Our clinics fit people who have lost both hands below the elbow, and buy their arms singly from different sources. We want one matched pair: a right and a left muscle-controlled prosthetic forearm, each with a multi-grip hand.

1. Volume: 500 pairs a year. Hands come in one medium size; every forearm is made to its wearer's scan.
2. Reference wearer: limb 78 mm across the elbow's condyles, 62 mm just above them, ending 115 mm beyond them. Condyles to middle fingertip: at most 480 mm.
3. Hand at most 210 mm long from the wrist and 95 mm across the palm, thumb excluded. One arm with battery: at most 1.3 kg.
4. Each digit bends on its own, for fist, three-finger pinch, key grip and pointing. The hand opens for a 60 mm bottle and makes a fist within 1.2 s.
5. Pinch of thumb against two fingers: 30 N. A grip holds without using the battery.
6. Static loads: 32 N on a straight fingertip, 44 N sideways on it, 40 N on the thumb, a 152 N bag in the closed hand, 500 N pushed along the palm toward the elbow.
7. A knock on the back of a finger must not break it.
8. The wrist turns full circle by the wearer's other hand and holds against 1.5 Nm. The hand comes off without tools, but never by accident.
9. A 12-hour day on one charge, at 7.4 V to suit our chargers. Use our stock skin electrodes, two per arm, 27 × 18 × 9.5 mm.
10. Service from −5 to +45 °C for five years. Whatever touches skin is washable and has no sharp edge.
11. Cost to make: at most €9,000 a pair.

# The design

**What a fingertip asks of its root**

I start with the 32 N on a straight finger, because it sizes most of the hand. The middle finger has 38 mm between its joints and 50 mm beyond. I put the load 8 mm from the tip, so it acts 80 mm from the knuckle.

First I must choose where the motors go. Motors in the forearm would need tendons through a wrist that turns full circle and comes off. Motors in the fingers would need a 12 mm motor, 36.5 mm long with gearhead and encoder, plus its screw, inside a 38 mm segment that is only 8.4 mm wide within. One motor for several fingers can't point one of them. So four motors lie side by side in the palm, where the knuckles stand about 21 mm apart. The thumb has 87 mm between its joints, so it carries its own.

A grip must hold without current. A ball screw would run back and need a brake. An M4 × 0.7 screw climbs 0.7 mm in about 11 mm of circumference, a slope of 0.06 against a greased friction of about 0.10, so it locks itself. A bronze link joins its nut to the first segment, 11.7 mm from the pivot.

A crossed link from knuckle to outer segment curls the fingertip with the knuckle, 103° for 90°. It saves a motor but multiplies the load. At the middle joint 32 N × 42 mm, on a 3.34 mm lever, puts 402 N in that link. Its pull adds to the load at the knuckle: (2.56 + 2.52 Nm) / 9.47 mm = 536 N on the drive. The two together load the pivot with about 925 N, or 463 N on each side. Sideways, 44 N × 80 mm over bearings 6.4 mm apart gives 550 N.

I find no ball bearing for a 3 mm pin that carries this in the room, so I take flanged PTFE-bronze bushes, 3.5 mm long: 550 / (3 × 3.5) = 52 MPa. The first segment's ears are 2.4 mm thick and see up to 463 / (3 × 2.4) = 64 MPa. That rules out nylon there, and I cast them in stainless 316. Outer segments carry less and are moulded in glass-filled nylon with bonded rubber pads.

**Pinch and speed from one cartridge**

Each motor stalls at 7 mNm. Through 10:1 at 85 %, and a screw at 35 %, that is 0.0595 × 0.35 × 2π / 0.0007 = 187 N at the nut. In the pinch the lever is 11.2 mm, giving 2.1 Nm, and the fingertip moves 114 mm per radian. So each finger presses with 18 N, and two with 36 N.

The nut's full stroke is 16.7 mm. At 90 % of 18,000 rpm it runs at 18.9 mm/s, which closes the finger in 0.9 s. At 6 V it still takes only 1.1 s.

With the same gears the thumb would push with about 16 N. At 20:1 it pushes with about 32 N, and its locked screw holds the rest.

The cost aim decides that all ten drives share motor size, screw, nut and link. Only the thumb's gear ratio and its housing's inner step and cross hole differ. Index and ring fingers share an outer segment, which saves a mould, and one thumb bracket serves both hands.

The housing's shoulder passes the grip's thrust to the chassis. A push on the finger's back goes the other way, where only the pressed sleeve holds. So the link's pin runs in a 4 mm slot in the first segment, against a light spring. A knocked finger folds about 20° and comes back. What gives first beyond that is to be tested.

**A thumb with two places to be**

Pinch and key grip need the thumb in different planes. A sixth motor would add mass and cost for a movement that the wearer's other hand can make, so the thumb swings by hand through 68°. Disc springs press its hub on a dry washer with 600 N for about 1 Nm of friction. A ball marks both ends, and a Hall sensor reports which.

Opened 32° from the forearm's axis, the thumb's pad stands about 70 mm above the fingers. A folded rubber gaiter closes its root.

Chassis, knuckles, mount, bracket and frame are milled from 7075. At 500 to 4,000 a year, dies for thin parts with precise bores don't pay. The covers are PC-ABS mouldings.

**A wrist that lets go only when asked**

The hand's barrel turns as a 37 mm greased journal in a stainless insert. Six sprung balls click into 18 holes: 6 × 19 N × tan 49.5° × 16.8 mm = 2.2 Nm.

A plain bayonet could open while the wearer turns the wrist. Here three unevenly spaced pins meet their gates only with the palm straight up. Behind them a sprung ring stands 1.2 mm deep in a second groove at every angle, until a button in the forearm is pressed.

**Packing the forearm**

The limb ends 130 mm behind the wrist plate, and the wrist parts take the first 40 mm. Cells beside the limb would fatten the arm, so a 69 mm pack of two 18650 cells lies between.

A carbon laminate needs a cast and hand work for each of 1,000 different forearms. Cost decides for PA12 printed from the scan, with a 2.6 mm wall. The printed inner socket sits on a band at the shell's mouth and on a spigot 90 mm further on. Its brim is rolled to a 2.4 mm radius. The electrode windows flare at 45° toward the skin, which leaves a lip 1 mm thick under each electrode and adds no cost.

**Leads, assembly, service**

Four poles cross the wrist through a coaxial plug: supply, ground and two electrode signals. One six-core lead per motor enters the board through an edged window. The thumb's lead has a loop for its travel. Five stalled motors would draw 9 A, so the controller starts them in turn and holds their sum to 5 A.

Finished fingers slide into the chassis from the palm side, and one set screw locks each. Each then gets its bronze link, its drive from behind, and the pin that joins the two. Palm cover, thumb and wrist plate, barrel, board and back cover follow, and the gaiter comes last. Two side screws free the back cover, which also grips a post. With the hand off, the barrel's screws are in reach.

**Check against the brief**

- Volume: processes chosen for it.
- Limb: met, 78 and 62 mm inside the socket, which reaches 115.5 mm beyond the condyles. Condyles to fingertip: met, 434 mm.
- Hand: met, 188 × 85 mm.
- Mass: budget 616 + 400 = 1,016 g an arm. My piece-by-piece estimate is nearer 1,150 g. Both are inside 1.3 kg; to be weighed.
- Separate digits and the four grips: met. Bottle: met, about 70 mm. Fist: 0.9 s calculated, 1.1 s at 6 V; the motors start in turn, which adds to it, so to be tested.
- Pinch: 36 N calculated at 7.4 V, but about 29 N at 6 V, so just missed on a nearly flat battery; link friction to be tested. At 6.4 V under load, where about 36 × 6.4 / 7.4 = 31 N is left, the vibrator calls for a recharge. Below that the miss stays open: 11:1 finger gears would give 32 N at 6 V but slow the fist there to 1.2 s, so I must ask the clinics whether 30 N has to hold that low. Shortly before the pack cuts out, the controller only opens the hand, and only at the wearer's signal, so that no grip stays locked. Holding without current: met.
- Fingertip, 32 and 44 N: bushes (52 of about 140 MPa), ears (64 of about 205) and the bronze link's eye (84 of about 130) pass. The pivot pin doesn't yet: 463 N × 3 mm on its tapped section (2.04 mm³) is about 680 MPa, and soft 420 steel yields near 345. It must be hardened, which the model doesn't specify yet. The whole finger is to be proof-tested.
- Thumb, 40 N: to be tested. I expect its bracket to yield near 60 N sideways, a thin margin taken for a slim root. Away from its stops the thumb swings aside at about 20 N; whether it must resist 40 N there too is a question for the clinics.
- Bag: 38 N a finger on the first segments gives at most 1.4 Nm, well under the fingertip case; the socket's hold on the limb is to be tested.
- Push, 500 N: about 6 MPa direct in the chassis floor; its bending, and the four screws that pass the push on to the socket, to be tested.
- Knock: to be tested.
- Wrist: met, 2.2 Nm and full circle. Removal without tools, by button and palm-up position: met. This coupling fits no other hand.
- 12 hours: 2,200 mAh allows 183 mA on average, and somewhat less, because some charge is kept for opening the hand; to be tested. 7.4 V and electrodes: met.
- Temperature, five years and washing: to be tested. The battery won't last that long: daily charging makes about 1,800 cycles, and such cells fade to about 80 % within some 500. Replacements must be planned; the pack comes out once the charging socket, which is glued into the shell, is drawn out and unplugged and the inner socket's four screws are undone. The nut's close sleeve is the drive's only seal. No sharp edge: met at the brim. At the electrode windows tumbling alone would leave the edges nearly square; with the flare none is under 90° + 45° = 135°, and tumbling rounds those, so met there too. Their feel on the skin is to be checked.
- Cost: not costed; prices for motors, milling and printing must be gathered before release. Shared drives, three finger moulds for four fingers and printed forearms serve it; motors built to order work against it.

The recharge warning and the closing stop are settings of the controller, so they have no shape in the model that follows. No arm is released without them, because a hand locked by a flat battery can't let go.

design.py (build123d, millimetres) builds the pieces and their assembly, and ends with product, the parts list, where each made piece names the folder of its shop programs. Part 1 of 4:

FILE: design.py
"""A right and a left myoelectric below-elbow prosthesis, each with a five-motor hand.

Hand frame: origin on the rear face of the wrist plate, X toward the fingertips, Z out of the palm; the right thumb lies at -Y.
Finger and thumb frames: origin on the root pivot, X along the digit, Z toward its gripping side.
"""

import functools
import math
from bisect import bisect
from collections import namedtuple
from itertools import accumulate

from build123d import *


Arm = namedtuple("Arm", "name side wrist_at heading rise roll wrist fingers")
RIGHT = Arm("right", 1, (-275, 21, 262.4), 184, 54, -12, -90, (35, 36, 36, 34))
LEFT = Arm("left", -1, (-7, -272, 101.4), 145, 17, -7, 150, (6, 4, 2, 2))
ARMS = (RIGHT, LEFT)
THUMB_POSE = 6

# ---- Fingers: knuckle pivot, fan angle, the roll that draws the tips together as they close, outer segment
Finger = namedtuple("Finger", "name x y z fan roll size")
FINGERS = (Finger("index", 98, -31, -5.5, -4, -5, "Index"), Finger("middle", 100, -10.5, -7, 0, -1.5, "Middle"),
           Finger("ring", 97.5, 10.5, -7, 3, 1.5, "Index"), Finger("little", 92.5, 31, -5.5, 7, 5, "Little"))
OUTER_LENGTH = {"Index": 45, "Middle": 50, "Little": 34}  # the ring finger shares the index's
FINGER_RANGE, TIP_BEND, TIP_LENGTH = 90, 20, 19.5
FIRST_LENGTH = 38
LINK_ROOT = (4.5, -5.3)  # coupling link's pin in the knuckle
LINK_LUG = (4, 4.5)  # its pin in the outer segment: 103 degrees for the knuckle's 90
DRIVE_PIN = (9, 7.5)  # T-end of the clevis link in the first segment
LINK_T, LINK_EYE, LINK_SLOT = 2, 2.4, 2.2
# The coupling link dips under the first segment's bridge and rises over the middle pivot: centre and radius of each arc, negative at a hollow
LINK_DIP, LINK_BELLY, LINK_NOTCH = (26, 15.2, -15), (27, 7, 10), (34, -5.5, -4)
PIN_D, DRIVE_PIN_D, PIN_PLAY, PIN_TIGHT, PIVOT_D, PIVOT_PLAY = 2, 2.5, 0.03, 0.02, 3, 0.03  # hardened dowels to ISO 8734 m6, greased
PIN_RUN, PIN_PRESS, LEAD_IN = PIN_D + PIN_PLAY, PIN_D - PIN_TIGHT, 0.3
PIVOT_HEAD, PIVOT_HEAD_H, PIVOT_SCREW_L, PIVOT_TAPPED, PIVOT_KEY, PIVOT_KEY_DEPTH = 5, 0.8, 4, (4.6, 5.5), 1.5, 1.4
LUG_HALF, EAR_IN, EAR_OUT, EAR_R = 4.8, 5, 7.4, 4.6
# A pivot pin is longer than its fork, so its screw seats on the pin and leaves the ears free: a knuckle keeps its 0.1 of end play
PIVOT_PROUD, EAR_STOCK, EAR_PAD_D, EAR_FACED = 0.05, 0.5, 6, 4.2  # on each side; stock for facing the ears: its pads outside, how far it reaches inside
WAIST_IN, WAIST_OUT, FIRST_BACK, FIRST_WALL = 4.2, 6.3, -7.8, 1.8
FIRST_WINDOW, FIRST_BACK_SPAN, TUNNEL_HALF, TUNNEL_TOP = (10, 27), (13, 32.5), 1.6, 2.4
YIELD_TILT, YIELD_TRAVEL, YIELD_SLOT = -12, 4, DRIVE_PIN_D + 0.2  # the slot in which a knocked finger folds away from its drive
RETURN_D, RETURN_WIRE, RETURN_COILS, RETURN_FITTED, RETURN_FREE = 4, 0.4, 5.5, 8, 11  # the slot's end stops the T pin before the coils close
PLUNGER_HEAD, PLUNGER_HEAD_H, PLUNGER_D, PLUNGER_L, PLUNGER_HOLE = 4, 0.8, 1.9, 10.3, 2.1  # at the slot's end its tip is 0.5 short of the coupling link
FINGER_GAP, THUMB_GAP = (LINK_SLOT, 7, -2.6), (4.6, 5, -12)  # slot for the link: width, reach, floor
CHANNEL_FROM, CHANNEL_HALF, CHANNEL_FLOOR, GLUE_LINE = 8.8, 4, -3, 0.05
PAD_CREASE = (1.6, 1.8, 6.3)  # a round groove across the pad: its diameter, behind the tip's bend, z
ROOT_FACET, PIVOT_CORED = ((4, 4.1), (17, 6.7)), 2.6  # the flat on the gripping side of an outer segment; its pivot hole before reaming

# ---- Knuckle and its guide
KNUCKLE_R, NOSE_R, KNUCKLE_BACK, KNUCKLE_ROUND = 5, 3.3, -11.2, 2
FOOT_REAR, FOOT_FRONT, FOOT_HALF, FOOT_STOP, GUIDE_PLAY, GUIDE_R, WING_R = -13, -9, 6.3, -4, 0.05, 3.05, 2.04  # T profile
BAR_FRONT, NUT_FACE, LINK_SLOT_FLOOR = -6, -13.3, 1.2
LOCK_X, LOCK_TAPPED, LOCK_BALL = -9.6, (9.5, 11), (-11.9, -4.3)
BALL_D, DIMPLE_D, DIMPLE_DEPTH = 3, 2, 0.8
KNUCKLE_BUSH, KNUCKLE_FLANGE, FLANGE_SUNK, BUSH_TIGHT = (3, 4.5, 3.5), (7, 0.75), 0.6, 0.03  # bore, outside, length; flange

# ---- Drive cartridge, the same in fingers and thumb but for the housing's step; X as in the finger frame
DRIVE_Z, CLEVIS_LENGTH, CLEVIS_T, CLEVIS_HEAD_T, CLEVIS_EYE, CLEVIS_HEAD_R = 10.5, 14, 3, 5.6, 2.1, 2.4
NUT_D, NUT_PLAY, NUT_TIP, NUT_REAR, FORK_W, FORK_FLOOR = 7, 0.07, 2.8, -24.2, 3.25, -2.8
NUT_TAPPED = 23  # drilled right through and tapped into the fork: the tap's tip goes 2.5 pitches further than the screw's
# The collar stops each open digit on a step of its housing. That is the encoder's home, sought at a quarter of the stall current
NUT_COLLAR, COLLAR_BORE, OVERRUN, PIN_WAY = (7.6, 1), 7.8, 0.1, 2.4  # the thumb's nut stays inside, and is pinned through a cross hole
SCREW_D, LEAD, SCREW_TIP, THRUST_AT, HUB_D, HUB_END = 4, 0.7, -24.4, -46, 8, -51.2
# The screw floats on the motor's hexagon, between a ball bearing for the grip and a plain washer on the gearhead's case for knocks (520 N, 14 MPa)
THRUST, BACK_WASHER, END_PLAY = (4, 9, 4), (4, 10, 0.6), 0.2  # F4-9M
THRUST_SEAT, SCREW_RELIEF, JOURNAL_PLAY = THRUST_AT - THRUST[2] / 2 - 0.3, 1.5, 0.02
SLEEVE_D, SLEEVE_TIGHT, SHOULDER_AT, HOUSING_D, BELL_AT, BELL_D, HOUSING_END = 9, 0.045, -19.3, 10.4, -44, 13, -55
SLEEVE_BAND = 0.005  # plus or minus: the pressed sleeve alone holds a drive against a push on the digit's back
MOTOR_D, GEARHEAD_L, MOTOR_L, ENCODER, MOTOR_NOSE, MOTOR_PITCH = 12, 9.5, 24, (8, 3), 11, 0.5  # a drive supplier builds it to order
MOTOR_FACE = HUB_END - END_PLAY - BACK_WASHER[2]
MOTOR_END = MOTOR_FACE - GEARHEAD_L - MOTOR_L
SHAFT_D, SHAFT_L, SHAFT_KEY, KEY_SOCKET = 2.5, 3.3, 2, (2.05, 3, 3.7)  # socket: across flats, deep, drilled
SUPPLY_VOLTS, SUPPLY_AMPS, LIMIT_AMPS, MOTOR_AMPS, MOTOR_RPM, MOTOR_STALL, MOTOR_RATED = 7.4, 10, 5, 1.8, 18000, 0.007, 0.0025  # torques in N m
# The thread runs in MoS2 grease, friction 0.10: a finger's nut stalls at 187 N and runs at 19 mm/s, about 36 N in the tripod grip, shut in 0.9 s
FINGER_GEAR, THUMB_GEAR, GEAR_YIELD, SCREW_YIELD = 10, 20, 0.85, 0.35

# ---- Palm: x, y0, y1, z0, z1, fullness of palm and back, seam
SEAM, COVER_WALL, CUFF_END, SEAM_GAP, DRAFT = -6, 1.8, 13, 0.1, 0.015
PALM = ((3.5, -27.5, 27.5, -25, 26, (2.2, 2), SEAM), (12, -34, 34, -26, 26.5, (2.4, 2.3), SEAM),
        (22, -37.3, 37.3, -26.3, 25.5, (2.8, 2.6), SEAM), (48, -41.5, 41.5, -23, 20, (3.6, 2.9), SEAM),
        (70, -42.3, 42.3, -19.4, 16.2, (4.6, 3), SEAM), (96, -42.5, 42.5, -15.6, 13.8, (5.5, 3), SEAM))
COVER_EDGE = ((81.3, -46), (84, -10), (72.2, 46))  # arc on which the covers meet the knuckle bar
RIB_FIRST, RIB_PITCH, RIB_COUNT, RIB_W, RIB_DEPTH, RIB_FOOT = 6, 5.2, 8, 0.8, 0.6, 1
HEEL_CENTRE, HEEL_RADII, HEEL_SPAN = (18, -20), (33, 37.5, 42), (7, 36.5)  # grooves like those between the ribs curve round the thumb's root; from and to x
THUMB_OPENING = {2: ((0, -15.5), (12, -21, 8), (36, -22.5, 14), (52, -15, 5), (52, -6, 5), (33, 1.5, 16), (12, 1.5, 8), (0, -4.5)),
                 30: ((0, -43.5), (12, -49, 8), (38, -50.5, 14), (55, -40, 12), (55, -5, 12), (34.5, 3.5, 16), (12, 3.5, 8), (0, -2.5))}  # its outline at two heights
PALM_SCREWS, PALM_BOSS_D, PALM_CORED, TAPPING_D, TAPPING_L = ((44, -36.8), (44, 36.8), (64, -36.8), (64, 36.8)), 4.6, 11, 2.2, 9.5
CUFF_SCREWS, CUFF_BOSS_END, CUFF_INNER = ((-13.2, -16.8), (13.2, -16.8)), 12.2, -14
SWITCH_X, SWITCH_D, SWITCH_T, SWITCH_FACE, SWITCH_TILT = 58, 22, 0.7, -20.65, 9
SWITCH_WINDOW = (SWITCH_X - 2.5, SWITCH_X + 2.5, 4.9, 9.3)  # passes the switch's plug
POST_D, POST_TOP, POST_GRIP, POST_TIGHT = 5.5, -19, 3, 0.05  # the back cover pushes onto this post, which also backs the switch
BACK_SCREW, BACK_SCREW_L, BACK_LUG, SUNK_M2 = (24, 37.3, -9.5), 6, (5, 34.2, -12), 4.6  # the head's place; lug: wide, out to, down to
BACK_TAPPED = (4.5, 5.5)
FLUTE_FIRST, FLUTE_PITCH, FLUTE_COUNT, FLUTE_W, FLUTE = 19.5, 4.5, 12, 1, (0.5, -7.5, 3)  # on the back cover's sides: deep, z of the top end, how far in from the seam the other lies
BACK_BAND = (26, 0.35)  # raised along the middle of the back cover: wide, high
KEY_FLEXION, HOLLOW_R, HOLLOW_WALL = 17, 14.2, 1.4  # the palm is hollowed where thumb and gaiter lie in the key grip
HOLLOW_RIM = ((14, -20), (14, -30), (22, -31.4), (45, -32.8, 8), (51, -28, 3), (51, -20))  # inside the gaiter, clear of the index's drive

# ---- Chassis
FLOOR_TOP, FLOOR_UNDER, BAR_TOP, BULKHEAD_TOP, BULKHEAD_HALF, BULKHEAD_R = -4, -6.5, -2.8, 12, 39.2, 10
TRAY_BACK, TRAY_IN, TRAY_OUT, FLANGE_END, KEEL_HALF, KEEL_BACK = -13.5, 24.5, 27.5, 10, 9.5, -20.5
BAR_SECTION = (86, -42.5, 42.5, -16.8, 14.3, (5.2, 3), SEAM)
LEAD_WINDOW, LEAD_WINDOW_R, EDGING, FLOOR_WINDOWS = (12, 18.5, 17), 3.1, (0.5, 0.8), ((29, 46), (62, 69))  # edging: wall, lip
LEAD_CHANNEL = (7.5, -9.5)  # opens that window toward the wrist, 15 x 7 under the motors, for the plugs: half width, floor
BOARD_X, BOARD_HALF, BOARD_Z, BOARD_T, BOARD_SCREWS = (19, 71.5), 23.5, -8.5, 1, ((24, -20.5), (24, 20.5), (68.5, -20.5), (68.5, 20.5))
BOARD_CORNER, BOARD_POST_HOLE, BOARD_SCREW_HOLE = 3, POST_D + 1, 2.2
# Keyed upright Pico-Clasp sockets on the board: x, y and poles
SOCKETS = {"index": (23.5, -10.4, 6), "middle": (23.5, 0, 6), "ring": (23.5, 10.4, 6), "little": (32, 17.2, 6),
           "thumb": (32, -17.2, 6), "wrist": (32, 4.3, 12), "hall": (32, -7.2, 3), "switch": (67.6, 12, 2)}
PLUG_H, VIBRATOR, VIBRATOR_AT = 5.8, (8, 2.7), (50.5, -19.4)

# ---- Thumb
SWING_Y, SWING_Z, SWING_RANGE, SWING_PIN, SWING_HEAD, SWING_PLAY = -16, 16.5, 68, 5, 7, 0.04
THUMB_ROOT, THUMB_OPEN, THUMB_RANGE = (13, 37.5), 32, 32  # with its coupled joint the tip turns 60 degrees
THUMB_JOINT, THUMB_TIP_BEND, THUMB_TIP_LENGTH = (87, 7), 20, 32
THUMB_DRIVE_PIN, THUMB_LINK_ROOT, THUMB_LINK_LUG = (-4.5, 10.1), (-1.3, 4.6), (-1.3, -5.3)
THUMB_DRIVE_X, THUMB_DRIVE_Z = -6, 9.5
FRAME_IN, FRAME_OUT, THUMB_TONGUE = 6.7, 8.5, 6.5
HUB_R, HUB_FROM, HUB_TO, CHEEK_FRONT, CHEEK_SLOT = 4.8, 10.7, 25.5, 18.7, (7.3, 14.7, 6)  # slot: floor, roof, width
WEB_FRONT = 11.2  # the link's slot ends on a web that ties the bracket's two cheeks together
SHANK_RELIEF = (17, 17, 3.6)  # the clevis's shank rises into it as the thumb opens: rear, roof, width
MOUNT_LUGS, MOUNT_HALF, SPINE, MOUNT_FOOT, MOUNT_TAPPED = (5.5, 10.5, 26, 31.6), 4.5, (-10.7, 0.6), (9, 12), (7.4, 8.4)
# The swing pin's nut and four disc springs draw the hub onto a dry friction washer: 600 N x (0.35 x 3.7 + 0.15 x 2.7 mm) = 1 N m, 20 N at the pad
FRICTION_WASHER, DISC_STACK, SWING_NUT = (5.2, 9.5, 0.5), (5.2, 10, 2.15), (8, 4.7, 6.2)  # the stack is 2.5 high when free
SWING_WASHER = (5.3, 10, 1)  # the plain shank guides the whole stack, free or pressed, and ends inside this washer
SWING_PIN_X, SWING_PITCH, SWING_KEY = (5.7, 34.2, 35.4, 42), 0.8, (2, 2.5)  # head's end, relief, thread, tip; socket in the tip
DETENT_SPRING = (2.9, 0.45, 3.5, 4.2, 5.3)  # outside, wire, coils, fitted, free
SWING_DETENT_X, HALL_X, HALL_D, MAGNET = 17.6, 23, 3, (2, 1)
ADJUST_X, ADJUST_Z, ADJUST_BOSS = 14.3, 22.7, (17, -3.8, 25.3)  # set with a stubby key, the gaiter rolled down
STOP_REACH, STOP_END, LUG_SPAN = (3, 10.5), 13.1, (9.8, 23.5)  # along the flank from the swing axis; the shoulder's end; the lug's underside and top
THUMB_SHELL = ((35, -11.8, 11.8, -4.2, 18.2, 2.4, 7.7), (50, -11.6, 11.6, -3.8, 17.9, 2.5, 7.7),
               (72, -10.8, 10.8, -3.2, 17.4, 2.9, 7.4), (94, -10.3, 10.3, -2.6, 16.6, 3.2, 7.1))
SHELL_WALL, SHELL_EAR_R, SHELL_NOTCH, SHELL_SEAM = 1.4, 4.2, (73, 4.5), 0.3  # notch in its back: from, half width
SHELL_BEAD = (1.6, 0.7)  # behind the gaiter's collar: wide, high
NAIL = ((10, -8.2), (16, -5.7), (16.8, -8.2))  # the crescent at the nail's root
VENT_FIRST, VENT_PITCH, VENT_W, VENT_LENGTHS, VENT_FROM = 46, 4.4, 2.2, (9.5, 9, 8, 6.5, 4.5), 4.2
THUMB_TIP = ((5.2, -9.2, 9.2, -7.5, 6, 2.8, 0), (11, -9.8, 9.8, -7.5, 8, 2.6, 0.2), (THUMB_TIP_LENGTH, -9.6, 9.6, -6.2, 8.2, 2.4, 1.4))
# Gaiter: heel point, web point, y0, y1 of each ring, from under the palm up; the collar follows on the thumb's shell
GAITER = (((3.8, 1), (60, 1), -36.6, 12), ((3.8, 21), (59, 16), -35.8, 11), ((3.8, 28), (56, 21.5), -34.5, 7), ((3.8, 34.5), (53, 25), -32.4, 2.5),
          ((4.6, 42), (51.5, 27.5), -31, -0.6), ((13, 48), (51.5, 29.8), -30, -2), ((24, 51.5), (52.3, 31.6), -29.6, -2.4), ((33, 55.4), (53.6, 33.2), -29.4, -2.6))
GAITER_WALL, GAITER_FOLD, GAITER_FOOT, COLLAR, COLLAR_GRIP = 1.2, 1, 7.5, (37.5, 42), 0.55  # 30 Shore A
# On the side that the swing draws out, 58 of rubber span 55: the depth of each pleat, and the width of each ring, which is greatest at the bonded foot
GAITER_PLEATS, GAITER_RINGS = (0, 0, 4.2, 4.2, 4.2, 3.8, 3.4, 2.4, 0), (3, 3, 2.6, *[GAITER_WALL] * 7)

# ---- Wrist
PLATE_D, PLATE_T, PILOT_D, PILOT_L, PILOT_PLAY, WRIST_GAP, SUNK_M3 = 50, 3.5, 16, 2, 0.03, 2.5, 6.75  # countersinks for ISO 10642
PLATE_STEP, CUFF_SCREW_SEAT = (1.6, 2.2, 48.8), 2
CHASSIS_SCREWS, MOUNT_SCREWS, WRIST_SCREW_L = ((-5.5, -16.5), (5.5, -16.5), (-15, -8.8), (15, -8.8)), ((-5.5, SWING_Z), (5.5, SWING_Z)), 10
BARREL_D, BARREL_T = 44, 6
WRIST_BORE, WRIST_PLAY, BARREL_END, BARREL_RECESS, SOCKET_D, SOCKET_L = 37, 0.06, -33, (29.5, -22), 12, 20  # greased
SOCKET_FLOOR = -8  # of the coaxial socket's seat
BARREL_SCREW_R, BARREL_SCREW_ANGLES, BARREL_SCREW_L = 11.5, (32, 148, 270), 25  # unevenly spaced, so the barrel goes on one way only
SEAL, SEAL_X, SEAL_GROOVE = (42, 1.5), -4.2, (42.6, 2)  # O-ring, squeezed by a fifth; groove: root, width
# Quick-disconnect: three pins of the insert run in a groove of the barrel. They are unevenly spaced, so that all meet their gates only
# with the palm straight up, midway between two clicks. Even there the hand pulls off only while the release button is held down.
LATCH_PIN, LATCH_X, LATCH_ANGLES, LATCH_GROOVE, GATE_W = (3, 6), -23, (0, 100, 220), (32.2, -24.55, -21.3), 3.8  # groove: root, from, to
# The catch is a greased ring behind the insert. The button's spring draws it off centre, 1.2 deep into a second groove of the barrel, at every angle of the wrist;
# pressed to its stop it lies true, and the barrel's tail passes. The tail's cone pushes it aside as the hand goes in.
INSERT_END, CATCH, CATCH_TRAVEL, CATCH_PLAY, TAIL_D, TAIL_LAND = -27, (35.6, 40.8, 3.6), 1.5, 0.05, 35, 0.5  # catch: bore, outside, thick
CATCH_X, CATCH_FLOOR, CATCH_ROOM = INSERT_END - CATCH_PLAY - CATCH[2] / 2, INSERT_END - 2 * CATCH_PLAY - CATCH[2], CATCH[1] + 2 * CATCH_TRAVEL
CATCH_GROOVE = (CATCH_FLOOR, INSERT_END + 0.3)  # its root is that of the pins' groove
BUTTON_ANGLE, BUTTON_HEAD, BUTTON_COLLAR, BUTTON_STEM, BUTTON_THREAD = 90, (6.6, 1.1), 4, 3, (2, 2.6, 0.9)  # thread: size, length, relief
BUTTON_SPRING, BUTTON_SEAT = (5.6, 0.45, 3, 4.5, 8), 23  # outside, wire, coils, fitted, free: 3 to 4.4 N on 9 g; its seat's radius
BUTTON_CAP, CAP_SEAT = (11, 7, 0.6), 28.1  # a rubber dome seals the button: outside, inside, thick; its seat's radius
# Ratchet: six balls at 19 N, in holes whose rims they meet at 50 degrees, hold 2.2 N m, and 2.7 with their friction
CLICKS, CLICK_X, CLICK_D, RATCHETS, RATCHET, RATCHET_BALL, RATCHET_FACE = 18, -16, 3.8, 6, (6, 7), 5, 18.2
INSERT_D, INSERT_PLAY, INSERT_FRONT, INSERT_MOUTH = 45, 0.05, -6.05, (39.6, 3.5)  # the mouth's cone presses the balls in, at under 60 N
RING_D, RING_FLOOR, RING_END, RING_GROOVES = 49, -33.5, -37.5, (-34.5, -23, -17)
RING_SCREW_X, RING_SCREW_ANGLES, RING_SCREW_SEAT = -10, (60, 180, 285), 27.2  # unevenly spaced, so the insert goes in one way only
PLUG_THREAD, PLUG_PIN, PLUG_FLANGE, PLUG_TAIL = 10, 6, 14, -40

# ---- Forearm: x, y0, y1, z0, z1, fullness; +Z is the side of the elbow's crease
FOREARM = ((-258, -44.5, 44.5, -36.5, 47, 2), (-215, -43.5, 43.5, -36.2, 45.5, 2), (-160, -41, 41, -35.8, 42, 2),
           (-100, -35.6, 35.6, -34.6, 36, 2), (-40, -29.6, 29.6, -29.6, 29.6, 2), (-WRIST_GAP, -27, 27, -27, 27, 2))
FOREARM_WALL, SHELL_EDGE, EDGE_SLOPE = 2.6, -219, 0.25  # the shell ends on a slant, at this x on the axis
# The socket's ears close in from 78 at the condyles to 62 above them, and flare at the rim: the arm hangs by them
LIMB_SOCKET = ((-286, -36, 36, -26, 48, 2), (-273, -33.4, 33.4, -27, 46, 2), (-246, -41.4, 41.4, -30, 44, 2), (-222, -38.4, 38.4, -29.2, 40.6, 2),
               (-200, -35, 35, -29, 38.6, 2), (-165, -27.5, 27.5, -26, 32, 2), (-128, -22, 22, -21.5, 24.5, 2))
TRIM = ((-212, 60), (-218, 27, 16), (-280, 34, 13), (-280, -2, 14), (-240, -16, 22), (-237, -60))
BRIM_R, BRIM_PROUD, BRIM_RINGS = 2.4, 0.3, 48  # the brim is rolled outward, so the skin meets no edge; it stands this proud of the inner face
LIMB_WALL, SEAT_PLAY, SEAT_BAND = 2.4, 0.15, 16  # the socket sits in the shell's mouth on a band
SPIGOT_D, SPIGOT_X, WEB_X, WEB_T, WEB_HOLES = 44, (-141, -116), (-124, -116), 2, (29, 4, 8)  # and 90 further on in a web; its holes: y, z, d
SOCKET_SCREW_ANGLES, SOCKET_SCREW_SUNK, INSERT_DEPTH = (45, 135, 225, 315), 0.4, 2.5
ELECTRODE, ELECTRODE_X, ELECTRODE_Y, ELECTRODE_Z, ELECTRODE_TILT = (27, 18, 9.5), -170, 24.9, 3.3, 16  # it lies along the wall, 1 proud
WINDOW_FLARE = 1.5  # from this height over its contact face the window opens at 45 degrees toward the skin, which meets no square edge
CELL, CELL_X, CELL_PLAY, CRADLE_WALL = (69, 37, 19), -53, 0.8, 1.6  # two round cells, which don't swell, in one pack
CELL_PAD, CELL_PAD_FITTED = (12, 5), 4.4  # foam, on a post of the inner socket
CHARGER, CHARGER_AT, CHARGER_TILT = (24, 12, 10), (-92, -31.2, 0), 6  # in the side, its button 0.8 under the surface
SUPPLY_PLUG, ELECTRODE_PLUG = (10, 5.4, 4.5), (4, 5, 3)

# ---------------------------------------------------------------- outlines, holes and lofts
FOOT = (Align.CENTER, Align.CENTER, Align.MIN)
X, Y, Z = Vector(1, 0, 0), Vector(0, 1, 0), Vector(0, 0, 1)
CUT, KEEP = Mode.SUBTRACT, Mode.INTERSECT
TAP_DRILL = {2: 1.6, 2.5: 2.05, 3: 2.5, 4: 3.3}


def swung(point, angle, about=(0, 0)):
    c, s = math.cos(math.radians(angle)), math.sin(math.radians(angle))
    return about[0] + c * point[0] - s * point[1], about[1] + s * point[0] + c * point[1]


def bearing_of(a, b):
    return math.degrees(math.atan2(b[1] - a[1], b[0] - a[0]))


def facing_up(edges):
    face = Face(Wire(edges))
    return face if face.normal_at().Z > 0 else -face


def belt(*wheels):
    """The outline of a belt laid anticlockwise round (x, y, r): r is negative at a hollow and left off at a corner."""
    wheels = [(*w, 0)[:3] for w in wheels]
    runs = []
    for a, b in zip(wheels, wheels[1:] + wheels[:1]):
        way = bearing_of(a, b) - math.degrees(math.asin((b[2] - a[2]) / math.dist(a[:2], b[:2])))
        runs.append((swung((0, -a[2]), way, a), swung((0, -b[2]), way, b), way))
    edges = []
    for wheel, before, after in zip(wheels, runs[-1:] + runs, runs):
        if wheel[2]:
            edges.append(Edge.make_tangent_arc(before[1], swung((1, 0), before[2]), after[0]))
        edges.append(Edge.make_line(after[0], after[1]))
    return facing_up(edges)


def outline(*corners):
    """A polygon through (x, y), or (x, y, r) where the corner is rounded."""
    points, ends = [Vector(*c[:2]) for c in corners], []
    for corner, a, p, b in zip(corners, points[-1:] + points, points, points[1:] + points[:1]):
        u, v = (a - p).normalized(), (b - p).normalized()
        back = corner[2] / math.tan(math.radians(u.get_angle(v)) / 2) if len(corner) > 2 else 0
        ends.append((p + u * back, -u, p + v * back))
    edges = []
    for (start, way, end), following in zip(ends, ends[1:] + ends[:1]):
        if (end - start).length > 1e-6:
            edges.append(Edge.make_tangent_arc(start, way, end))
        edges.append(Edge.make_line(end, following[0]))
    return facing_up(edges)


def both_sides(*half):
    """Corners for y > 0, and their mirror image on the way back."""
    return (*half, *((c[0], -c[1], *c[2:]) for c in reversed(half)))


def handed(side, *corners):
    return [(c[0], side * c[1], *c[2:]) for c in corners]


def oblong(x0, x1, y0, y1, *r):
    return outline((x0, y0, *r), (x1, y0, *r), (x1, y1, *r), (x0, y1, *r))


def stepped(*steps):
    """The half section of a turned piece, through (x, diameter)."""
    return outline(*((x, d / 2) for x, d in steps))


def hole(d, at, way, depth, point=False, sink=0, mode=CUT):
    """A hole from `at` along `way`, with the drill's point and a 90 degree countersink if asked."""
    mouth = ((-1, sink), (0, sink), ((sink - d) / 2, d)) if sink else ((0, d),)
    steps = ((mouth[0][0], 0), *mouth, (depth, d), (depth + point * d / 2 / math.tan(math.radians(59)), 0))
    way = Vector(way).normalized()
    revolve(Plane(at, way, way.cross(Z if abs(way.Z) < 0.9 else X)) * stepped(*steps), Axis(at, way), mode=mode)


def tapped(d, at, way, thread, drilled):
    hole(TAP_DRILL[d], at, way, drilled, point=True)
    hole(d, at, way, thread)


def cross_holes(d, *places):
    for x, z in places:
        hole(d, (x, -20, z), Y, 40)


def lead_ins(d, half, *places):
    """Countersinks both mouths of cross holes, in faces `half` from the middle."""
    for x, z in places:
        for way in (1, -1):
            hole(d, (x, way * half, z), -way * Y, 2 * LEAD_IN, sink=d + 2 * LEAD_IN)


def hexagon(key, x, depth):
    """A hexagon bar, `key` across flats, from x along X."""
    corners = (swung((key / math.sqrt(3), 0), 60 * k) for k in range(6))
    return extrude(Plane.YZ.offset(x) * outline(*corners), depth, mode=Mode.PRIVATE)


def section(x, y0, y1, z0, z1, n, mid, slope, side):
    """The outline across X at x: y0 to y1 wide at height mid, z0 to z1 high. n: 2 an ellipse, 3 full, 6 nearly square; (above, below) if they differ. Both halves lean in from mid by slope, the draft."""
    y, half, edges = (y0 + y1) / 2, (y1 - y0) / 2, []
    for high, power in zip((z1 - mid, z0 - mid), n if isinstance(n, tuple) else (n, n)):
        if abs(high) < 1e-6:
            edges.append(Edge.make_line((x, y1, mid), (x, y0, mid)))
            continue
        lean = min(slope * abs(high), 0.6 * half)
        turns = [k * math.pi / 400 for k in range(401)]
        rise = [abs(math.sin(t)) ** (2 / power) if 0 < k < 400 else 0 for k, t in enumerate(turns)]
        fine = [Vector(x, y + (half - lean * r) * math.copysign(abs(math.cos(t)) ** (2 / power), math.cos(t)), mid + high * r) for t, r in zip(turns, rise)]
        run = [0, *accumulate((b - a).length for a, b in zip(fine, fine[1:]))]
        spots = [(bisect(run, s := run[-1] * k / 12) - 1, s) for k in range(1, 12)]
        points = [fine[0], *(fine[i] + (fine[i + 1] - fine[i]) * ((s - run[i]) / (run[i + 1] - run[i])) for i, s in spots), fine[-1]]
        ways = [Vector(0, -lean, way * high).normalized() * (run[-1] / 12) for way in (1, -1)]
        edges.append(Edge.make_spline(points, ways, parameters=list(range(13)), scale=False))
    return Wire([edges[side < 0], Edge.make_line((x, y0, mid), (x, y1, mid))] if side else edges)


def rounded(s, depth, how):
    """Rows that close the end s over depth: a "dome", a barrel about "y" or "z" (which narrows at its tip, for draft), or "flat" with an edge of that radius."""
    x, y0, y1, z0, z1, n, mid = s
    y, out = (y0 + y1) / 2, []
    for f in (0.12, 0.2, 0.3, 0.4, 0.5, 0.6, 0.7, 0.8, 0.87, 0.93, 0.97, 0.99, 1):
        fy, fz = {"dome": (f, f), "y": (1, f), "z": (f, 1 - (1 - f) ** 4 * 1.3), "flat": (1, 1)}[how]
        edge = abs(depth) * (1 - f) * (how == "flat")
        out.append((x + depth * (1 - math.sqrt(1 - f * f)), y + (y0 - y) * fy + edge, y + (y1 - y) * fy - edge, mid + (z0 - mid) * fz + edge, mid + (z1 - mid) * fz - edge, n, mid))
    return out


def even(rows):
    """Rows at even steps, on curves that pass through the given ones and never overshoot them: a loft through uneven sections bulges."""
    flat = [(*r[:5], *(r[5] if isinstance(r[5], tuple) else (r[5], r[5])), r[6]) for r in rows]
    steps = [math.hypot(b[0] - a[0], max(abs(v - u) for u, v in zip(a[1:5], b[1:5]))) for a, b in zip(flat, flat[1:])]
    rates = [[(v - u) / h for u, v in zip(a, b)] for a, b, h in zip(flat, flat[1:], steps)]
    slopes = [rates[0], *([2 * p * q / (p + q) if p * q > 0 else 0 for p, q in zip(a, b)] for a, b in zip(rates, rates[1:])), rates[-1]]
    out, count = [], min(max(round(sum(steps) / 15), 20), 40)
    for i in range(count):
        s, k = i * sum(steps) / (count - 1), 0
        while k < len(steps) - 1 and s > steps[k]:
            s, k = s - steps[k], k + 1
        t, h = s / steps[k], steps[k]
        r = [(1 + 2 * t) * (1 - t) ** 2 * a + t * (1 - t) ** 2 * h * p + t * t * (3 - 2 * t) * b + t * t * (t - 1) * h * q for a, b, p, q in zip(flat[k], flat[k + 1], slopes[k], slopes[k + 1])]
        out.append((*r[:5], (r[5], r[6]), r[7]))
    return out


def row_at(rows, x):
    """y0, y1, z0 and z1 of a body at x."""
    rows = laid(rows, 0, None, None, 0)
    k = bisect([r[0] for r in rows], x)
    a, b = rows[k - 1], rows[k]
    return [u + (v - u) * (x - a[0]) / (b[0] - a[0]) for u, v in zip(a[1:5], b[1:5])]


def laid(rows, wall, start, end, past):
    rows = [(*r[:5], r[5] if len(r) > 5 else 2.5, r[6] if len(r) > 6 else (r[3] + r[4]) / 2) for r in rows]
    if wall:
        slope = lambda k, i: (rows[min(k + 1, len(rows) - 1)][i] - rows[max(k - 1, 0)][i]) / (rows[min(k + 1, len(rows) - 1)][0] - rows[max(k - 1, 0)][0])
        rows = [(r[0], *(r[i] + wall * math.hypot(1, slope(k, i)) * (1 if i % 2 else -1) for i in range(1, 5)), *r[5:]) for k, r in enumerate(rows)]
    for way, how in ((1, start), (-1, end)):
        first, rest = (rows[0], rows[1:]) if way > 0 else (rows[-1], rows[-2::-1])
        first = (first[0] + way * (wall if how else -past * bool(wall)), *first[1:])
        rows = ((rounded(first, way * max(how[0] - wall, 1), how[1]) if how else [first]) + rest)[::way]
    return even(rows)


def body(rows, wall=0.0, start=None, end=None, side=0, past=1.0, draft=1.5, at=Plane.XY):
    """A smooth solid along X through rows (x, y0, y1, z0, z1, n, mid); n and mid may be left off; mid = z0 (a flat bottom) is for solid bodies with square or dome ends only.
    start, end: (depth, "dome", "y", "z" or "flat") closes that end inside the first or last x, round or with an edge radius, and the next row lies further in than depth; None cuts it square and leaves it open.
    With wall: the room inside, which runs past an open end. side: 1 or -1 gives only what lies above or below mid; a room then reaches 1 past it, so that a half shell is the one less the other. at: where X, Y and Z lie."""
    rows = [(*r[:6], r[6] - side * bool(wall)) for r in laid(rows, wall, start, end, past)]
    near = [(rows[max(k - 1, 0)], rows[min(k + 1, len(rows) - 1)]) for k in range(len(rows))]
    steep = [min(math.hypot(1, max(abs(b[1] - a[1]), abs(b[2] - a[2])) / (b[0] - a[0])), 4) for a, b in near]
    return Solid.make_loft([at * section(*r, math.tan(math.radians(draft)) * s, side) for r, s in zip(rows, steep)])


# ---------------------------------------------------------------- linkages
def crossed_link(root, joint, lug, flexion):
    """With the first segment flexed: the further turn of the outer segment, and the link's heading."""
    start, length, reach = swung(root, -flexion), math.dist(root, swung(lug, 0, joint)), math.hypot(*lug)

    def lug_heading(origin):
        span = math.dist(origin, joint)
        spread = math.degrees(math.acos((reach**2 + span**2 - length**2) / (2 * reach * span)))
        return bearing_of(origin, joint) + math.copysign(180 - spread, lug[1])

    curl = lug_heading(start) - lug_heading(root)
    return curl, flexion + bearing_of(start, swung(lug, curl, joint))


def nut_pin(drive_pin, axis_z):
    """How far along X the clevis link's pin in the nut lies from the drive pin, and the height of the drive's axis."""
    return math.sqrt(CLEVIS_LENGTH**2 - (axis_z - drive_pin[1]) ** 2), axis_z


def finger_nut(flexion):
    pin = swung(DRIVE_PIN, flexion)
    return pin[0] - nut_pin(pin, DRIVE_Z)[0], DRIVE_Z


def thumb_nut(flexion):
    pin = swung(THUMB_DRIVE_PIN, -flexion)
    return pin[0] + nut_pin(pin, THUMB_DRIVE_Z)[0], THUMB_DRIVE_Z


def hinged(point, angle=0):
    return Pos(point[0], 0, point[1]) * Rot(0, -angle, 0)


def on_chassis(finger, side):
    return Pos(finger.x, side * finger.y, finger.z) * Rot(0, 0, side * finger.fan) * Rot(side * finger.roll, 0, 0)


def thumb_root(flexion):
    """The thumb's frame, seen from the swing axis."""
    return hinged((THUMB_ROOT[0], THUMB_ROOT[1] - SWING_Z), THUMB_OPEN - flexion) * Rot(180, 0, 0)


def on_bracket(point):
    return swung((point[0], -point[1]), THUMB_OPEN, (THUMB_ROOT[0], THUMB_ROOT[1] - SWING_Z))


LINK_LENGTH = math.dist(LINK_ROOT, swung(LINK_LUG, 0, (FIRST_LENGTH, 0)))
THUMB_LINK_LENGTH = math.dist(THUMB_LINK_ROOT, swung(THUMB_LINK_LUG, 0, THUMB_JOINT))
THUMB_TIP_LUG = swung(THUMB_LINK_LUG, -THUMB_TIP_BEND)
SPRING_FROM = CLEVIS_HEAD_R + PLUNGER_HEAD_H
BALL_RISE = math.sqrt(BALL_D**2 - DIMPLE_D**2) / 2  # a ball's centre above the rim of its dimple
BALL_SEAT = math.sqrt(BALL_D**2 - (DETENT_SPRING[0] - 2 * DETENT_SPRING[1]) ** 2) / 2  # and under the end of its spring
FINGER_HOME, THUMB_HOME = finger_nut(0)[0] + OVERRUN, THUMB_DRIVE_X - thumb_nut(0)[0] + OVERRUN  # the nut's pin, with its collar on the step
FINGER_STEP, THUMB_STEP = (round(home + NUT_REAR + NUT_COLLAR[1], 2) for home in (FINGER_HOME, THUMB_HOME))


def detent_radius(shaft_d):
    return math.sqrt(shaft_d**2 - DIMPLE_D**2) / 2 + BALL_RISE + 0.02


def along_slot(distance, off=0):
    return swung((distance, off), YIELD_TILT, DRIVE_PIN)


# ---------------------------------------------------------------- fingers
def make_knuckle():
    with BuildPart() as knuckle:
        side = outline((FOOT_REAR, KNUCKLE_R), (FOOT_REAR, KNUCKLE_BACK + 1.4), (-4, KNUCKLE_BACK - 0.3, 25), (LINK_ROOT[0] + 1.8, LINK_ROOT[1] - NOSE_R - 0.4, 4),
                       (LINK_ROOT[0] + NOSE_R, LINK_ROOT[1] - 0.4), (KNUCKLE_R, -0.6), (KNUCKLE_R, KNUCKLE_R, KNUCKLE_R))
        extrude(Plane.XZ * side, LUG_HALF, both=True)
        crest = [e for e in knuckle.edges() if abs(e.center().Y) > LUG_HALF - 0.01 and e.center().Z < LINK_ROOT[1] - 0.5]
        fillet(crest, KNUCKLE_ROUND)
        tail = oblong(FOOT_REAR, 20, -LUG_HALF, LUG_HALF, GUIDE_R)
        extrude(tail, 20, both=True, mode=KEEP)
        foot = outline((FOOT_REAR, FOOT_STOP), (FOOT_FRONT - 2 * LEAD_IN, FOOT_STOP), (FOOT_FRONT, FOOT_STOP + 2 * LEAD_IN), (FOOT_FRONT, KNUCKLE_R), (FOOT_REAR, KNUCKLE_R))
        extrude(Plane.XZ * foot, FOOT_HALF, both=True)
        extrude(oblong(LINK_SLOT_FLOOR, 20, -LINK_SLOT / 2, LINK_SLOT / 2), 20, both=True, mode=CUT)
        cross_holes(KNUCKLE_BUSH[1], (0, 0))
        for way in (1, -1):
            hole(KNUCKLE_FLANGE[0] + 0.2, (0, way * LUG_HALF, 0), -way * Y, FLANGE_SUNK)
        lead_ins(KNUCKLE_BUSH[1], LUG_HALF - FLANGE_SUNK, (0, 0))
        cross_holes(PIN_PRESS, LINK_ROOT)
        lead_ins(PIN_PRESS, LUG_HALF, LINK_ROOT)
        tapped(3, (LOCK_X, 0, KNUCKLE_R), -Z, *LOCK_TAPPED)
        hole(BALL_D + 0.1, (FOOT_REAR, 0, LOCK_BALL[1]), X, LOCK_X - FOOT_REAR, point=True)
    return knuckle.part


def first_plan(at_ears, at_waist):
    return outline(*both_sides((-8, at_ears), (12, at_ears, 20), (18.5, at_waist, 15), (23.5, at_waist, 12), (28, at_ears, 8), (46, at_ears)))


def first_side():
    return Plane.XZ * belt((0, 0, EAR_R), (16, FIRST_BACK + 9.5, 10), (29, FIRST_BACK + 7.5, 8), (FIRST_LENGTH, 0, EAR_R), (33, 6.2, -2.8),
                           (17, -4, 13.6), (*DRIVE_PIN, 3.2), (2.6, 6.9, -2.4))


def first_tunnel():
    return oblong(*FIRST_WINDOW, -TUNNEL_HALF, TUNNEL_HALF, 1)


def yield_slot():
    return Plane.XZ * belt((*along_slot((YIELD_SLOT - DRIVE_PIN_D - PIN_PLAY) / 2), YIELD_SLOT / 2), (*along_slot(YIELD_TRAVEL), YIELD_SLOT / 2))


def first_form():
    floor = FIRST_BACK + FIRST_WALL
    with BuildPart() as segment:
        extrude(Plane.XY.offset(FIRST_BACK) * first_plan(EAR_OUT, WAIST_OUT), 22)
        fillet([e for e in segment.edges().group_by(Axis.Z)[0] if abs(e.center().Y) > 1], 3.4)
        extrude(Plane.XY.offset(floor) * first_plan(EAR_IN, WAIST_IN), 22, mode=CUT)
        fillet([e for e in segment.edges() if abs(e.center().Z - floor) < 0.01 and abs(e.center().Y) > 1], 1.2)
        for x0, x1 in ((-10, FIRST_BACK_SPAN[0]), (FIRST_BACK_SPAN[1], 50)):
            extrude(oblong(x0, x1, -EAR_IN, EAR_IN), 20, both=True, mode=CUT)
        seat = SPRING_FROM + RETURN_FITTED
        bridge = outline(along_slot(seat, 2.4), along_slot(seat, -2.6), (along_slot(seat, -2.6)[0], floor - 0.5), (23.7, floor - 0.5), (23.7, along_slot(seat, 2.4)[1]))
        extrude(Plane.XZ * bridge, WAIST_IN + 0.6, both=True)
        extrude(Plane.XY.offset(TUNNEL_TOP) * first_tunnel(), -15, mode=CUT)
        extrude(first_side(), 10, both=True, mode=KEEP)
        extrude(yield_slot(), 10, both=True, mode=CUT)
    return segment.part


def first_casting():
    """With stock under the pivots' heads, and where the flanges of the knuckle's bushes run."""
    with BuildPart() as stock:
        for way in (1, -1):
            extrude(Plane.XY.offset(-EAR_R) * oblong(-8, EAR_FACED, *sorted((way * (EAR_IN - EAR_STOCK), way * (EAR_IN + 1)))), 12)
        extrude(first_side(), 10, both=True, mode=KEEP)
    with BuildPart() as casting:
        add(first_form())
        add(stock.part)
        for x in (0, FIRST_LENGTH):
            for way in (1, -1):
                hole(EAR_PAD_D, (x, way * (EAR_OUT - 1), 0), way * Y, 1 + EAR_STOCK, mode=Mode.ADD)
    return casting.part


def make_first_segment():
    with BuildPart() as segment:
        add(first_form())
        cross_holes(PIVOT_D, (0, 0), (FIRST_LENGTH, 0))
        x, z = along_slot(SPRING_FROM + RETURN_FITTED - 1)
        hole(PLUNGER_HOLE, (x, 0, z), hinged((0, 0), YIELD_TILT).x_axis.direction, 6)
    return segment.part


@functools.cache
def outer_skin(length):
    bend, rise = length - TIP_LENGTH, math.tan(math.radians(TIP_BEND))
    waist = [(bend - 6, -6.3, 6.3, -5.6, 5.4, 2.7, 0)] if bend > 20 else []
    rows = [(EAR_R + 0.3, -6.5, 6.5, -6.4, 5, 3, 0), (9.5, -6.8, 6.8, -6.6, 6, 2.9, 0), *waist, (bend, -6.6, 6.6, -5.6, 6.4, 2.6, 0.4),
            *((bend + run, -half, half, up * rise - deep, up * rise + deep + 1, 2.5, up * rise + 0.5) for run, up, half, deep in ((7, 7, 6.7, 5.6), (TIP_LENGTH, 14, 6.2, 4.8)))]
    (x0, _), (x1, _) = ROOT_FACET
    with BuildPart() as skin:
        add(body(rows, end=(6, "dome"), draft=0))
        extrude(Plane.XZ * outline(*ROOT_FACET, (x1 + 8, 12), (x0, 12)), 10, both=True, mode=CUT)
    return skin.part


def pad_seat(start, length, slope, lift=0):
    """Side view of all that the pad takes of a tip."""
    at = lambda x, off: (x, (x - start) * slope + off + lift)
    return outline(at(start - 1, 14), at(start + 0.5, 1.6), at(start + 4, -0.6), at(length - 4.5, -1.4), at(length - 3, -10), at(length + 3, -10), at(length + 3, 14))


@functools.cache
def pad_channel(start, bend, end, slope, half, less=0):
    """The hollow of an outer segment, with draft; the pad's tongue is the same, less the glue line."""
    floor = CHANNEL_FLOOR + less
    side = outline((start + less, floor, 1), (bend + 1, floor), (end - less, floor + (end - bend - 1) * slope, 1), (end + 0.5 - less, 20), (start - 0.5 + less, 20))
    with BuildPart() as channel:
        extrude(Plane.XZ * side, 10, both=True)
        extrude(Plane.YZ * outline((less - half, -5), (half - less, -5), (half + 0.5 - less, 20), (less - half - 0.5, 20)), 60, mode=KEEP)
    return channel.part


def finger_channel(length, less=0):
    return pad_channel(CHANNEL_FROM, length - TIP_LENGTH, length - 7, math.tan(math.radians(TIP_BEND)), CHANNEL_HALF - 0.6, less)


def finger_seat(length):
    return Plane.XZ * pad_seat(length - TIP_LENGTH - 1, length, math.tan(math.radians(TIP_BEND)))


def link_gap(wide, reach, floor):
    """Section of the slot in a tongue, with draft."""
    top = wide / 2 + (20 - floor) * 0.011
    return Plane.YZ.offset(reach) * outline((-wide / 2, floor), (wide / 2, floor), (top, 20), (-top, 20))


def outer_moulding(size):
    length = OUTER_LENGTH[size]
    with BuildPart() as segment:
        add(outer_skin(length))
        extrude(Plane.XZ * belt((0, 0, EAR_R), (6.4, 0.6 - EAR_R), (*LINK_LUG, 2.7)), LUG_HALF, both=True)
        extrude(finger_seat(length), 10, both=True, mode=CUT)
        add(finger_channel(length), mode=CUT)
        extrude(link_gap(*FINGER_GAP), -15, mode=CUT)
        cross_holes(PIVOT_CORED, (0, 0))
        cross_holes(PIN_D - 0.04, LINK_LUG)  # for a knurled pin
        lead_ins(PIN_D - 0.04, LUG_HALF, LINK_LUG)
    return segment.part


def make_outer_segment(size):
    with BuildPart() as segment:
        add(outer_moulding(size))
        cross_holes(PIVOT_D + 0.02, (0, 0))
    return segment.part


def make_pad(size):
    length = OUTER_LENGTH[size]
    with BuildPart() as pad:
        extrude(finger_seat(length), 10, both=True)
        add(finger_channel(length, GLUE_LINE))
        add(outer_skin(length), mode=KEEP)
        d, behind, z = PAD_CREASE
        cross_holes(d, (length - TIP_LENGTH - behind, z))
    return pad.part


def make_index_segment():
    return make_outer_segment("Index")


def make_middle_segment():
    return make_outer_segment("Middle")


def make_little_segment():
    return make_outer_segment("Little")


def make_index_pad():
    return make_pad("Index")


def make_middle_pad():
    return make_pad("Middle")


def make_little_pad():
    return make_pad("Little")


def make_coupling_link():
    with BuildPart() as link:
        shape = belt((0, 0, LINK_EYE - 0.2), LINK_BELLY, LINK_NOTCH, (LINK_LENGTH, 0, LINK_EYE - 0.2), LINK_DIP, (8, 13.1, -12))
        extrude(shape, LINK_T)
        for x in (0, LINK_LENGTH):
            hole(PIN_RUN, (x, 0, 0), Z, LINK_T)
    return link.part

def clevis_casting():
    with BuildPart() as link:
        shank = belt((0, 0, CLEVIS_EYE), (6, 3.4, 5.6), (CLEVIS_LENGTH, 0, CLEVIS_EYE - 0.3), (7, 13.6, -12))
        extrude(Plane.XZ * shank, CLEVIS_T / 2, both=True)
        extrude(Plane.XZ * belt((10.6, -0.2, 2), (CLEVIS_LENGTH, 0, CLEVIS_HEAD_R)), CLEVIS_HEAD_T / 2, both=True)
        chamfer([e for e in link.edges() if abs(e.center().Y) > CLEVIS_HEAD_T / 2 - 0.01], 0.4)
    return link.part


def make_clevis_link():
    with BuildPart() as link:
        add(clevis_casting())
        cross_holes(PIN_RUN, (0, 0))
        cross_holes(DRIVE_PIN_D - PIN_TIGHT, (CLEVIS_LENGTH, 0))
        lead_ins(DRIVE_PIN_D - PIN_TIGHT, CLEVIS_HEAD_T / 2, (CLEVIS_LENGTH, 0))
    return link.part


def make_pivot(span):
    """A headed pin, tapped for the screw that seats on its end beyond the far ear; its shank starts at x = 0."""
    d, length = PIVOT_D - PIVOT_PLAY, span + 2 * PIVOT_PROUD
    with BuildPart() as pin:
        revolve(stepped((-PIVOT_HEAD_H, 0), (-PIVOT_HEAD_H, PIVOT_HEAD - 0.6), (0.3 - PIVOT_HEAD_H, PIVOT_HEAD), (0, PIVOT_HEAD), (0, d),
                        (length - 0.2, d), (length, d - 0.3), (length, 0)), Axis.X)
        tapped(2, (length, 0, 0), -X, *PIVOT_TAPPED)
        hole(PIVOT_KEY, (-PIVOT_HEAD_H, 0, 0), X, PIVOT_KEY_DEPTH + 0.8, point=True)
        with BuildSketch(Plane.YZ.offset(-PIVOT_HEAD_H)):
            RegularPolygon(PIVOT_KEY / 2, 6, major_radius=False)
        extrude(amount=PIVOT_KEY_DEPTH, mode=CUT)
    return pin.part


def make_pivot_pin():
    return make_pivot(2 * EAR_OUT)


def make_thumb_pin():
    return make_pivot(2 * FRAME_OUT)


def make_plunger():
    with BuildPart() as plunger:
        revolve(stepped((0, 0), (0, PLUNGER_HEAD), (PLUNGER_HEAD_H, PLUNGER_HEAD), (PLUNGER_HEAD_H, PLUNGER_D), (PLUNGER_L - 0.3, PLUNGER_D),
                        (PLUNGER_L, PLUNGER_D - 0.6), (PLUNGER_L, 0)), Axis.X)
    return plunger.part


def make_coil(outside, wire, fitted):
    with BuildPart() as coil:
        Cylinder(outside / 2, fitted, align=FOOT)
        hole(outside - 2 * wire, (0, 0, 0), Z, fitted)
    return coil.part


def make_return_spring():
    return make_coil(RETURN_D, RETURN_WIRE, RETURN_FITTED)


def make_detent_spring():
    return make_coil(*DETENT_SPRING[:2], DETENT_SPRING[3])


# ---------------------------------------------------------------- drive cartridge
def make_spindle_nut():
    d, (collar, wide) = NUT_D - NUT_PLAY, NUT_COLLAR
    with BuildPart() as nut:
        revolve(stepped((NUT_REAR, 0), (NUT_REAR, collar), (NUT_REAR + wide, collar), (NUT_REAR + wide, d), (NUT_TIP - 0.6, d), (NUT_TIP, d - 1.2), (NUT_TIP, 0)), Axis.X)
        tapped(SCREW_D, (NUT_REAR, 0, 0), X, NUT_TAPPED, NUT_TIP - NUT_REAR)
        extrude(oblong(FORK_FLOOR, 5, -FORK_W / 2, FORK_W / 2), 5, both=True, mode=CUT)
        cross_holes(PIN_PRESS, (0, 0))
        lead_ins(PIN_PRESS, d / 2, (0, 0))
    return nut.part


def make_lead_screw():
    hub, journal, root = THRUST_AT - THRUST[2], THRUST[0] - JOURNAL_PLAY, SCREW_D - 1
    with BuildPart() as screw:
        revolve(stepped((HUB_END, 0), (HUB_END, HUB_D - 0.4), (HUB_END + 0.2, HUB_D), (hub, HUB_D), (hub, journal), (THRUST_AT, journal), (THRUST_AT, root),
                        (THRUST_AT + SCREW_RELIEF, root), (THRUST_AT + SCREW_RELIEF, SCREW_D), (SCREW_TIP - 0.5, SCREW_D), (SCREW_TIP, root), (SCREW_TIP, 0)), Axis.X)
        key, deep, drilled = KEY_SOCKET
        hole(key, (HUB_END, 0, 0), X, drilled, point=True)
        add(hexagon(key, HUB_END, deep), mode=CUT)
    return screw.part


def make_housing(step):
    sleeve, core, seat = SLEEVE_D + SLEEVE_TIGHT, MOTOR_NOSE - MOTOR_PITCH, THRUST_SEAT
    with BuildPart() as housing:
        revolve(stepped((NUT_FACE, NUT_D + 0.4), (NUT_FACE, sleeve - 0.4), (NUT_FACE - 0.5, sleeve), (SHOULDER_AT, sleeve), (SHOULDER_AT, HOUSING_D),
                        (BELL_AT + 1.3, HOUSING_D), (BELL_AT, BELL_D), (HOUSING_END, BELL_D), (HOUSING_END, MOTOR_NOSE), (MOTOR_FACE + 0.8, MOTOR_NOSE),
                        (MOTOR_FACE + 0.8, core), (seat - 0.75, core), (seat, THRUST[1] + 0.02), (THRUST_AT, THRUST[1] + 0.02), (THRUST_AT, COLLAR_BORE),
                        (step, COLLAR_BORE), (step, NUT_D), (NUT_FACE - 0.2, NUT_D)), Axis.X)
    return housing.part


def make_drive_housing():
    return make_housing(FINGER_STEP)


def make_thumb_housing():
    with BuildPart() as housing:
        add(make_housing(THUMB_STEP))
        cross_holes(PIN_WAY, (THUMB_HOME, 0))
    return housing.part


def make_gearmotor():
    encoder, end = ENCODER[0], MOTOR_END - ENCODER[1]
    with BuildPart() as motor:
        revolve(stepped((end, 0), (end, encoder - 1), (end + 0.5, encoder), (MOTOR_END, encoder), (MOTOR_END, MOTOR_D - 1), (MOTOR_END + 0.5, MOTOR_D), (HOUSING_END, MOTOR_D), (HOUSING_END, MOTOR_NOSE),
                        (MOTOR_FACE, MOTOR_NOSE), (MOTOR_FACE, SHAFT_D + 0.04), (MOTOR_FACE - 5, SHAFT_D + 0.04), (MOTOR_FACE - 5, 0)), Axis.X)
    return motor.part


def make_motor_shaft():
    with BuildPart() as shaft:
        hole(SHAFT_D, (MOTOR_FACE - 5, 0, 0), X, 5, mode=Mode.ADD)
        add(hexagon(SHAFT_KEY, MOTOR_FACE, SHAFT_L))
    return shaft.part


def make_ring(bore, outside, width, start=0):
    with BuildPart() as ring:
        revolve(Plane.ZX * stepped((start, bore), (start, outside), (start + width, outside), (start + width, bore)), Axis.Z)
    return ring.part


def make_knuckle_bush():
    """Flange down."""
    (bore, seat, length), (flange, thick) = KNUCKLE_BUSH, KNUCKLE_FLANGE
    outside = seat + BUSH_TIGHT
    with BuildPart() as bush:
        revolve(Plane.ZX * stepped((0, bore + 0.4), (0, flange), (thick, flange), (thick, outside), (length - 0.3, outside), (length, outside - 0.4), (length, bore), (0.2, bore)), Axis.Z)
    return bush.part


# ---------------------------------------------------------------- chassis, covers and board
def cover_edge(side, back, reach):
    """Plan of what lies ahead of the covers' front edge moved back by `back`, as far as x = reach."""
    a, b, c = [Vector(x - back, side * y) for x, y in COVER_EDGE]
    return facing_up([Edge.make_three_point_arc(a, b, c), *Wire.make_polygon([c, (reach, c.Y), (reach, a.Y), a], close=False).edges()])


def facets(side, x):
    """Corners of a wall that stands square to each finger, x from its pivot."""
    spans = ((-17, 7.2), (-7.2, 7.2), (-7.2, 7.2), (-7.2, 17))
    corners = [swung((x, y), f.fan, (f.x, f.y)) for f, span in zip(FINGERS, spans) for y in span]
    return handed(side, corners[0], *((*c, 3.2) for c in corners[1:-1]), corners[-1])


def bar_plan(side):
    front = outline(*facets(side, BAR_FRONT), (60, side * 48), (60, -side * 48))
    return facing_up((front & cover_edge(side, 0, 110)).edges())


def bulkhead_plan(side):
    return facing_up(outline(*facets(side, NUT_FACE), *reversed(facets(side, SHOULDER_AT))).edges())


def guide_neck():
    return oblong(FOOT_REAR - GUIDE_PLAY, 5, -LUG_HALF - GUIDE_PLAY, LUG_HALF + GUIDE_PLAY, GUIDE_R)


def guide_wings():
    return oblong(FOOT_REAR - GUIDE_PLAY, FOOT_FRONT + GUIDE_PLAY, -FOOT_HALF - 1.9, FOOT_HALF + 1.9, WING_R)


def lead_window(more=0):
    rear, front, half = LEAD_WINDOW
    return oblong(rear - more, front + more, -half - more, half + more, LEAD_WINDOW_R + more)


def lead_channel():
    half, floor = LEAD_CHANNEL
    return Plane.YZ.offset(LEAD_WINDOW[0] + 2) * oblong(-half, half, floor, 5, 2.1)


def make_edging():
    """The rubber edging of the window through which all leads reach the board."""
    wall, lip = EDGING
    with BuildPart() as edging:
        extrude(Plane.XY.offset(FLOOR_TOP) * lead_window(), FLOOR_UNDER - FLOOR_TOP - wall)
        extrude(Plane.XY.offset(FLOOR_TOP) * lead_window(lip), wall)
        extrude(lead_window(-wall), 20, both=True, mode=CUT)
        extrude(lead_channel(), -15, mode=CUT)
    return edging.part
